**Background**

A plasma etch chamber holds each wafer on a pedestal. Process gas flows down past the pedestal's side on its way to the pump, attacks it and leaves deposits on it. The pedestal is costly and slow to replace. The operators need a chamber cover ring pipe: a removable sleeve that stands round the pedestal, takes the attack and the deposits in its place, and is exchanged at each wet clean.

**Goals**

- Cover the pedestal's side from its shoulder up to the edge ring.
- Go on and come off by hand, without tools, either end up.
- Find the pedestal when lowered 1 mm off centre.
- Come free when gloved hands squeeze it with 20 N across a diameter.
- Hold deposits without flaking for up to 300 RF hours.
- Weigh no more than 0.45 kg, as it is lifted at arm's length.

**Constraints**

- Pedestal: ceramic, round, 193.3 mm across at 20 °C.
- Shoulder: flat, square to the pedestal's axis, reaching out to 200 mm diameter.
- Edge ring: flat underside 77 mm above the shoulder. Leave a gap of 0.5 to 1.5 mm below it, hot or cold.
- The gap between sleeve and pedestal may nowhere exceed 1.2 mm, even with the sleeve pushed to one side, so that no plasma burns there. The last 5 mm at each end are exempt.
- Environment: 20 to 80 °C, base pressure 0.00001 mbar, plasmas of CF4 and oxygen, and chlorine gas. No pockets that trap gas or cleaning fluid.
- Surfaces facing the plasma must insulate to 1 kV.
- Volume: 300 a year, in lots of 25 to 50.
- The maker is a metal turning shop. It has no dedicated tooling beyond soft jaws, and treatments that it does not do itself must be ordered outside.

---

**What really loads a sleeve in vacuum**

Both sides of the sleeve see the same vacuum, so the wall carries no pressure. What remains is its own weight, heat, chemical attack and the hands that lift it. The hands matter most: a 20 N squeeze makes a thin ring oval, and an oval ring can grip the pedestal.

Three neighbours fix the envelope. The pedestal sets the bore, the shoulder carries the weight and the edge ring limits the height.

**Standing on the shoulder, with no lip**

The sleeve could hang from an inward lip at the top or stand on the shoulder. A lip would cover a little more of the pedestal, but the sleeve would then fit only one way up, and the inner corner would collect deposits. I let it stand on its lower end, with a straight bore and both ends alike. It cannot be fitted upside down. Gravity holds it, so there are no fasteners, threads or blind holes to trap gas.

**Metal, ceramic or quartz**

The sleeve has about 140 cm³ of material. In alumina that is 140 × 3.9 = 546 g, and in stainless steel about 1.1 kg, both over the 0.45 kg limit. Quartz is light enough, but CF4 plasma etches it and it chips in handling. Aluminium gives 140 × 2.70 = 378 g.

Bare aluminium does not survive chlorine and does not insulate, so every face is hard anodised. I choose 6061-T6 because it takes a dense hard film, unlike the copper-rich alloys, and turns cleanly. The film is 50 µm thick, undyed, and sealed in boiling deionised water without metal salts.

**A bore that centres but never grips**

The bore is turned to 194 mm. Half the film grows outward, 25 µm on each face, so the finished bore is 193.95 mm. On the 193.3 mm pedestal that leaves 0.65 mm of play on diameter, or 0.33 mm a side.

Heat mostly works in our favour. From 20 to 80 °C the bore opens by 194 × 23.6e-6 × 60 = 0.27 mm. A hot sleeve pushed against a cold pedestal therefore leaves 0.92 mm on the far side. In the opposite case, a cold sleeve on a hot ceramic pedestal, the pedestal grows by about 0.09 mm and 0.56 mm of play remains.

**How thick the wall must be**

The end face sets the lower limit. A hard film cracks open at a sharp corner, and MIL-A-8625 advises a 1.6 mm radius for 50 µm. The edges of the bore can rub on the pedestal, so they get the full 1.6 mm. Across the end, the entry cone takes 0.536 mm, the round at the mouth 1.228 mm and the 0.8 mm outer radius its own width. That is 2.564 mm before any flat is left to stand on.

A 3 mm wall leaves a flat land 0.44 mm wide, from 197.5 to 198.4 mm diameter. It is narrow, but the load is small: 3.7 N over 271 mm² is 0.014 N/mm². The land stays on the shoulder even when the sleeve is hot and pushed to one side.

The squeeze points the same way. For a ring loaded across a diameter, the closure is 0.149 P R³/(E I). With 20 N spread over the full height, R = 98.5 mm and I = 76 × 3³/12 = 171 mm⁴, it closes by 0.24 mm, well inside the 0.65 mm of play. A 2 mm wall would close by 0.80 mm and grip the pedestal.

**The outer edges get the smaller radius**

I would like 1.6 mm on the outer edges too. With the 3 mm wall the two rounds would need 2.83 mm of an end face that has only 2.46 mm. A 3.5 mm wall would leave a land of just 0.14 mm. A 3.75 mm wall brings back 0.39 mm of land but weighs about 0.47 kg, over the limit. So the outer edges, which rub on nothing, have 0.8 mm. That is below the advised radius, and the film there is likely to fail first.

**Finding the pedestal by hand**

Each end of the bore has a 15° entry cone 2 mm long, with both its edges rounded to 1.6 mm. The mouth opens to 197.5 mm at the end face, 2.1 mm a side over the pedestal. When the sleeve comes down 1 mm off centre, the pedestal's edge meets the round where it slopes at about 44°, and the sleeve slides inward. A plain 1.6 mm round would offer 36° there. The cone gives a steeper start and a straight lead into the bore, and it is cut in the same lathe pass.

**Height under the edge ring**

The turned height is 76 mm, or 76.05 mm with the film. That leaves 0.95 mm under the edge ring. At 80 °C the sleeve grows by 76 × 23.6e-6 × 60 = 0.11 mm, which leaves 0.84 mm. The ends are to be parallel within 0.1 mm, so the gap stays inside its limits all round.

**Turning a thin ring without making it oval**

Rolled and welded sheet is quick to form, but the weld shows through the film. Castings are porous, and they anodise badly. At 300 a year, turning from seamless tube needs nothing beyond soft jaws. The blank is 210 × 190 mm tube, sawn 100 mm long, with stock on every face.

- **First chucking:** wide soft jaws grip a stub of spare length. The lathe faces the end, finishes the bore and outside, cuts the cone and rounds the edges. Bore, outside and this end run true because they are cut together.
- **Second chucking:** full-wrap soft jaws hold the plain outside at low pressure. The stub is bored out and faced away in light cuts, so the finished ring never drops from a parting tool. The second end is then finished like the first.

The surface is turned to about Ra 0.8 µm and lightly etched to a satin that deposits can hold on to. Anodising follows, with the rack contacts in the bore, away from the plasma. Sealing must be written on the anodising order, since hard films are normally left unsealed. Last come an ultrasonic wash, a rinse, drying and double bagging. Roundness, within 0.2 mm on diameter, is measured with the ring unclamped.

**Fitting it in the chamber**

There is one piece and nothing is bought in.

1. Purge and vent the chamber, lock out the RF power and let it cool.
2. Lift off the edge ring and the used sleeve, and wipe the shoulder.
3. Lower the new sleeve until it seats without force.
4. Check that the gap is even, and refit the edge ring.
5. Pump down and leak test.

**Check against the brief**

- **Cover and edge ring gap, 0.5 to 1.5 mm:** met, 0.95 mm cold and 0.84 mm hot, less up to 0.1 mm for parallelism.
- **Gap behind the sleeve, 1.2 mm at most:** met, 0.92 mm hot and pushed aside, or 1.02 mm with the allowed out-of-round. That leaves 0.18 mm for the turning tolerance of the bore. The mouths open wider, but within the exempt 5 mm.
- **Either end up, no tools:** met.
- **Lowered 1 mm off centre:** met by geometry, on a 44° slope.
- **20 N squeeze:** to be tested. A grip spread over the height closes the ring by 0.24 mm, inside the play, but a grip at one end closes that end further.
- **Mass, 0.45 kg at most:** met, 0.38 kg.
- **Insulation to 1 kV:** to be tested. At roughly 30 V/µm, 50 µm should hold 1.5 kV away from the edges. The outer edges are the doubtful place and are inspected first. If they break down below 1 kV, the wall and entry cone must be redrawn to make room for a 1.6 mm radius there.
- **Deposits held for 300 RF hours:** to be tested.
- **Vacuum and gases:** the open shape traps nothing. Film life in the plasma is to be tested. Sealing keeps chlorine and water out of the pores but can add fine cracks and outgassing, so a coupon from the first lot is checked. The rack marks are small bare spots in the bore, which chlorine can attack. Whether bare metal is allowed there is still to be agreed with the buyer.
- **300 a year in lots of 25 to 50:** met, with two chuckings and soft jaws only.

design.py (build123d, millimetres) builds the pieces and their assembly, and ends with product, the parts list, where each made piece names the folder of its shop programs. Its other words: bodies: what moves as one, the first standing still; order: each copy with the way it comes from, and how far; part_of: the larger machine; yearly: how many are made in a year; spec: the ratings, loads, sizes and flows of such a product.

FILE: design.py
"""Cover ring pipe: a hard anodised sleeve that shields the wafer pedestal of a plasma etch chamber."""
from math import radians, tan

from build123d import *


OUTSIDE_D = 200
HEIGHT = 76
WALL = 3  # plain bore that centres on the pedestal
EDGE_R = 0.8  # the two outer edges
LEAD_ANGLE, LEAD_LENGTH = 15, 2  # entry cone at each end of the bore, which leads it onto the pedestal
BORE_EDGE_R = 1.6  # both edges of each cone: the MIL-A-8625 radius for a 50 um hard anodic film
BORE_D = OUTSIDE_D - 2 * WALL
MOUTH_D = BORE_D + 2 * LEAD_LENGTH * tan(radians(LEAD_ANGLE))
MATERIAL = "aluminium 6061-T6"


def make_cover_ring_pipe():
    """Seamless sleeve, alike at both ends; it stands on the pedestal's shoulder by its own weight."""
    with BuildPart() as pipe:
        with BuildSketch(Plane.XZ) as wall:
            Polygon((MOUTH_D / 2, 0), (OUTSIDE_D / 2, 0), (OUTSIDE_D / 2, HEIGHT), (MOUTH_D / 2, HEIGHT),
                    (BORE_D / 2, HEIGHT - LEAD_LENGTH), (BORE_D / 2, LEAD_LENGTH), align=None)
            fillet(wall.vertices().filter_by_position(Axis.X, 0, MOUTH_D / 2), BORE_EDGE_R)
            fillet(wall.vertices().group_by(Axis.X)[-1], EDGE_R)
        revolve(axis=Axis.Z)
    return pipe.part


if __name__ == "__main__":
    assembly = Compound(children=[
        Location((0, 0, 0)) * make_cover_ring_pipe(),  # Cover ring pipe-1
    ])

product = {
    "name": "Cover ring pipe",
    "yearly": 300,
    "part_of": "plasma etch chamber",
    "pieces": {
        "Cover ring pipe": {"folder": "cover_ring_pipe", "material": MATERIAL, "finish": "#4e4f49 hard anodised aluminium"},
    },
    "bodies": {"pipe": ["Cover ring pipe-1"]},
    "order": [{"put": ["Cover ring pipe-1"]}],
    "spec": {
        "size": [OUTSIDE_D, OUTSIDE_D, HEIGHT],
        "grams": 380,
        "vacuum": ["Cover ring pipe-1"],
        "wetted": ["Cover ring pipe-1"],
        "meets": ["CF4 plasma", "Cl2", "O2 plasma"],
        "mbar": 1e-5,  # base pressure, alike inside and outside the wall
        "range_c": [20, 80],
        "wafer": 150,  # the pipe never touches it
        "mates": [
            ["Cover ring pipe-1", "pedestal shoulder", [0, 0, 0], [0, 0, -1]],
            ["Cover ring pipe-1", f"pedestal bore {BORE_D}", [0, 0, 0], [0, 0, -1]],
        ],
    },
}
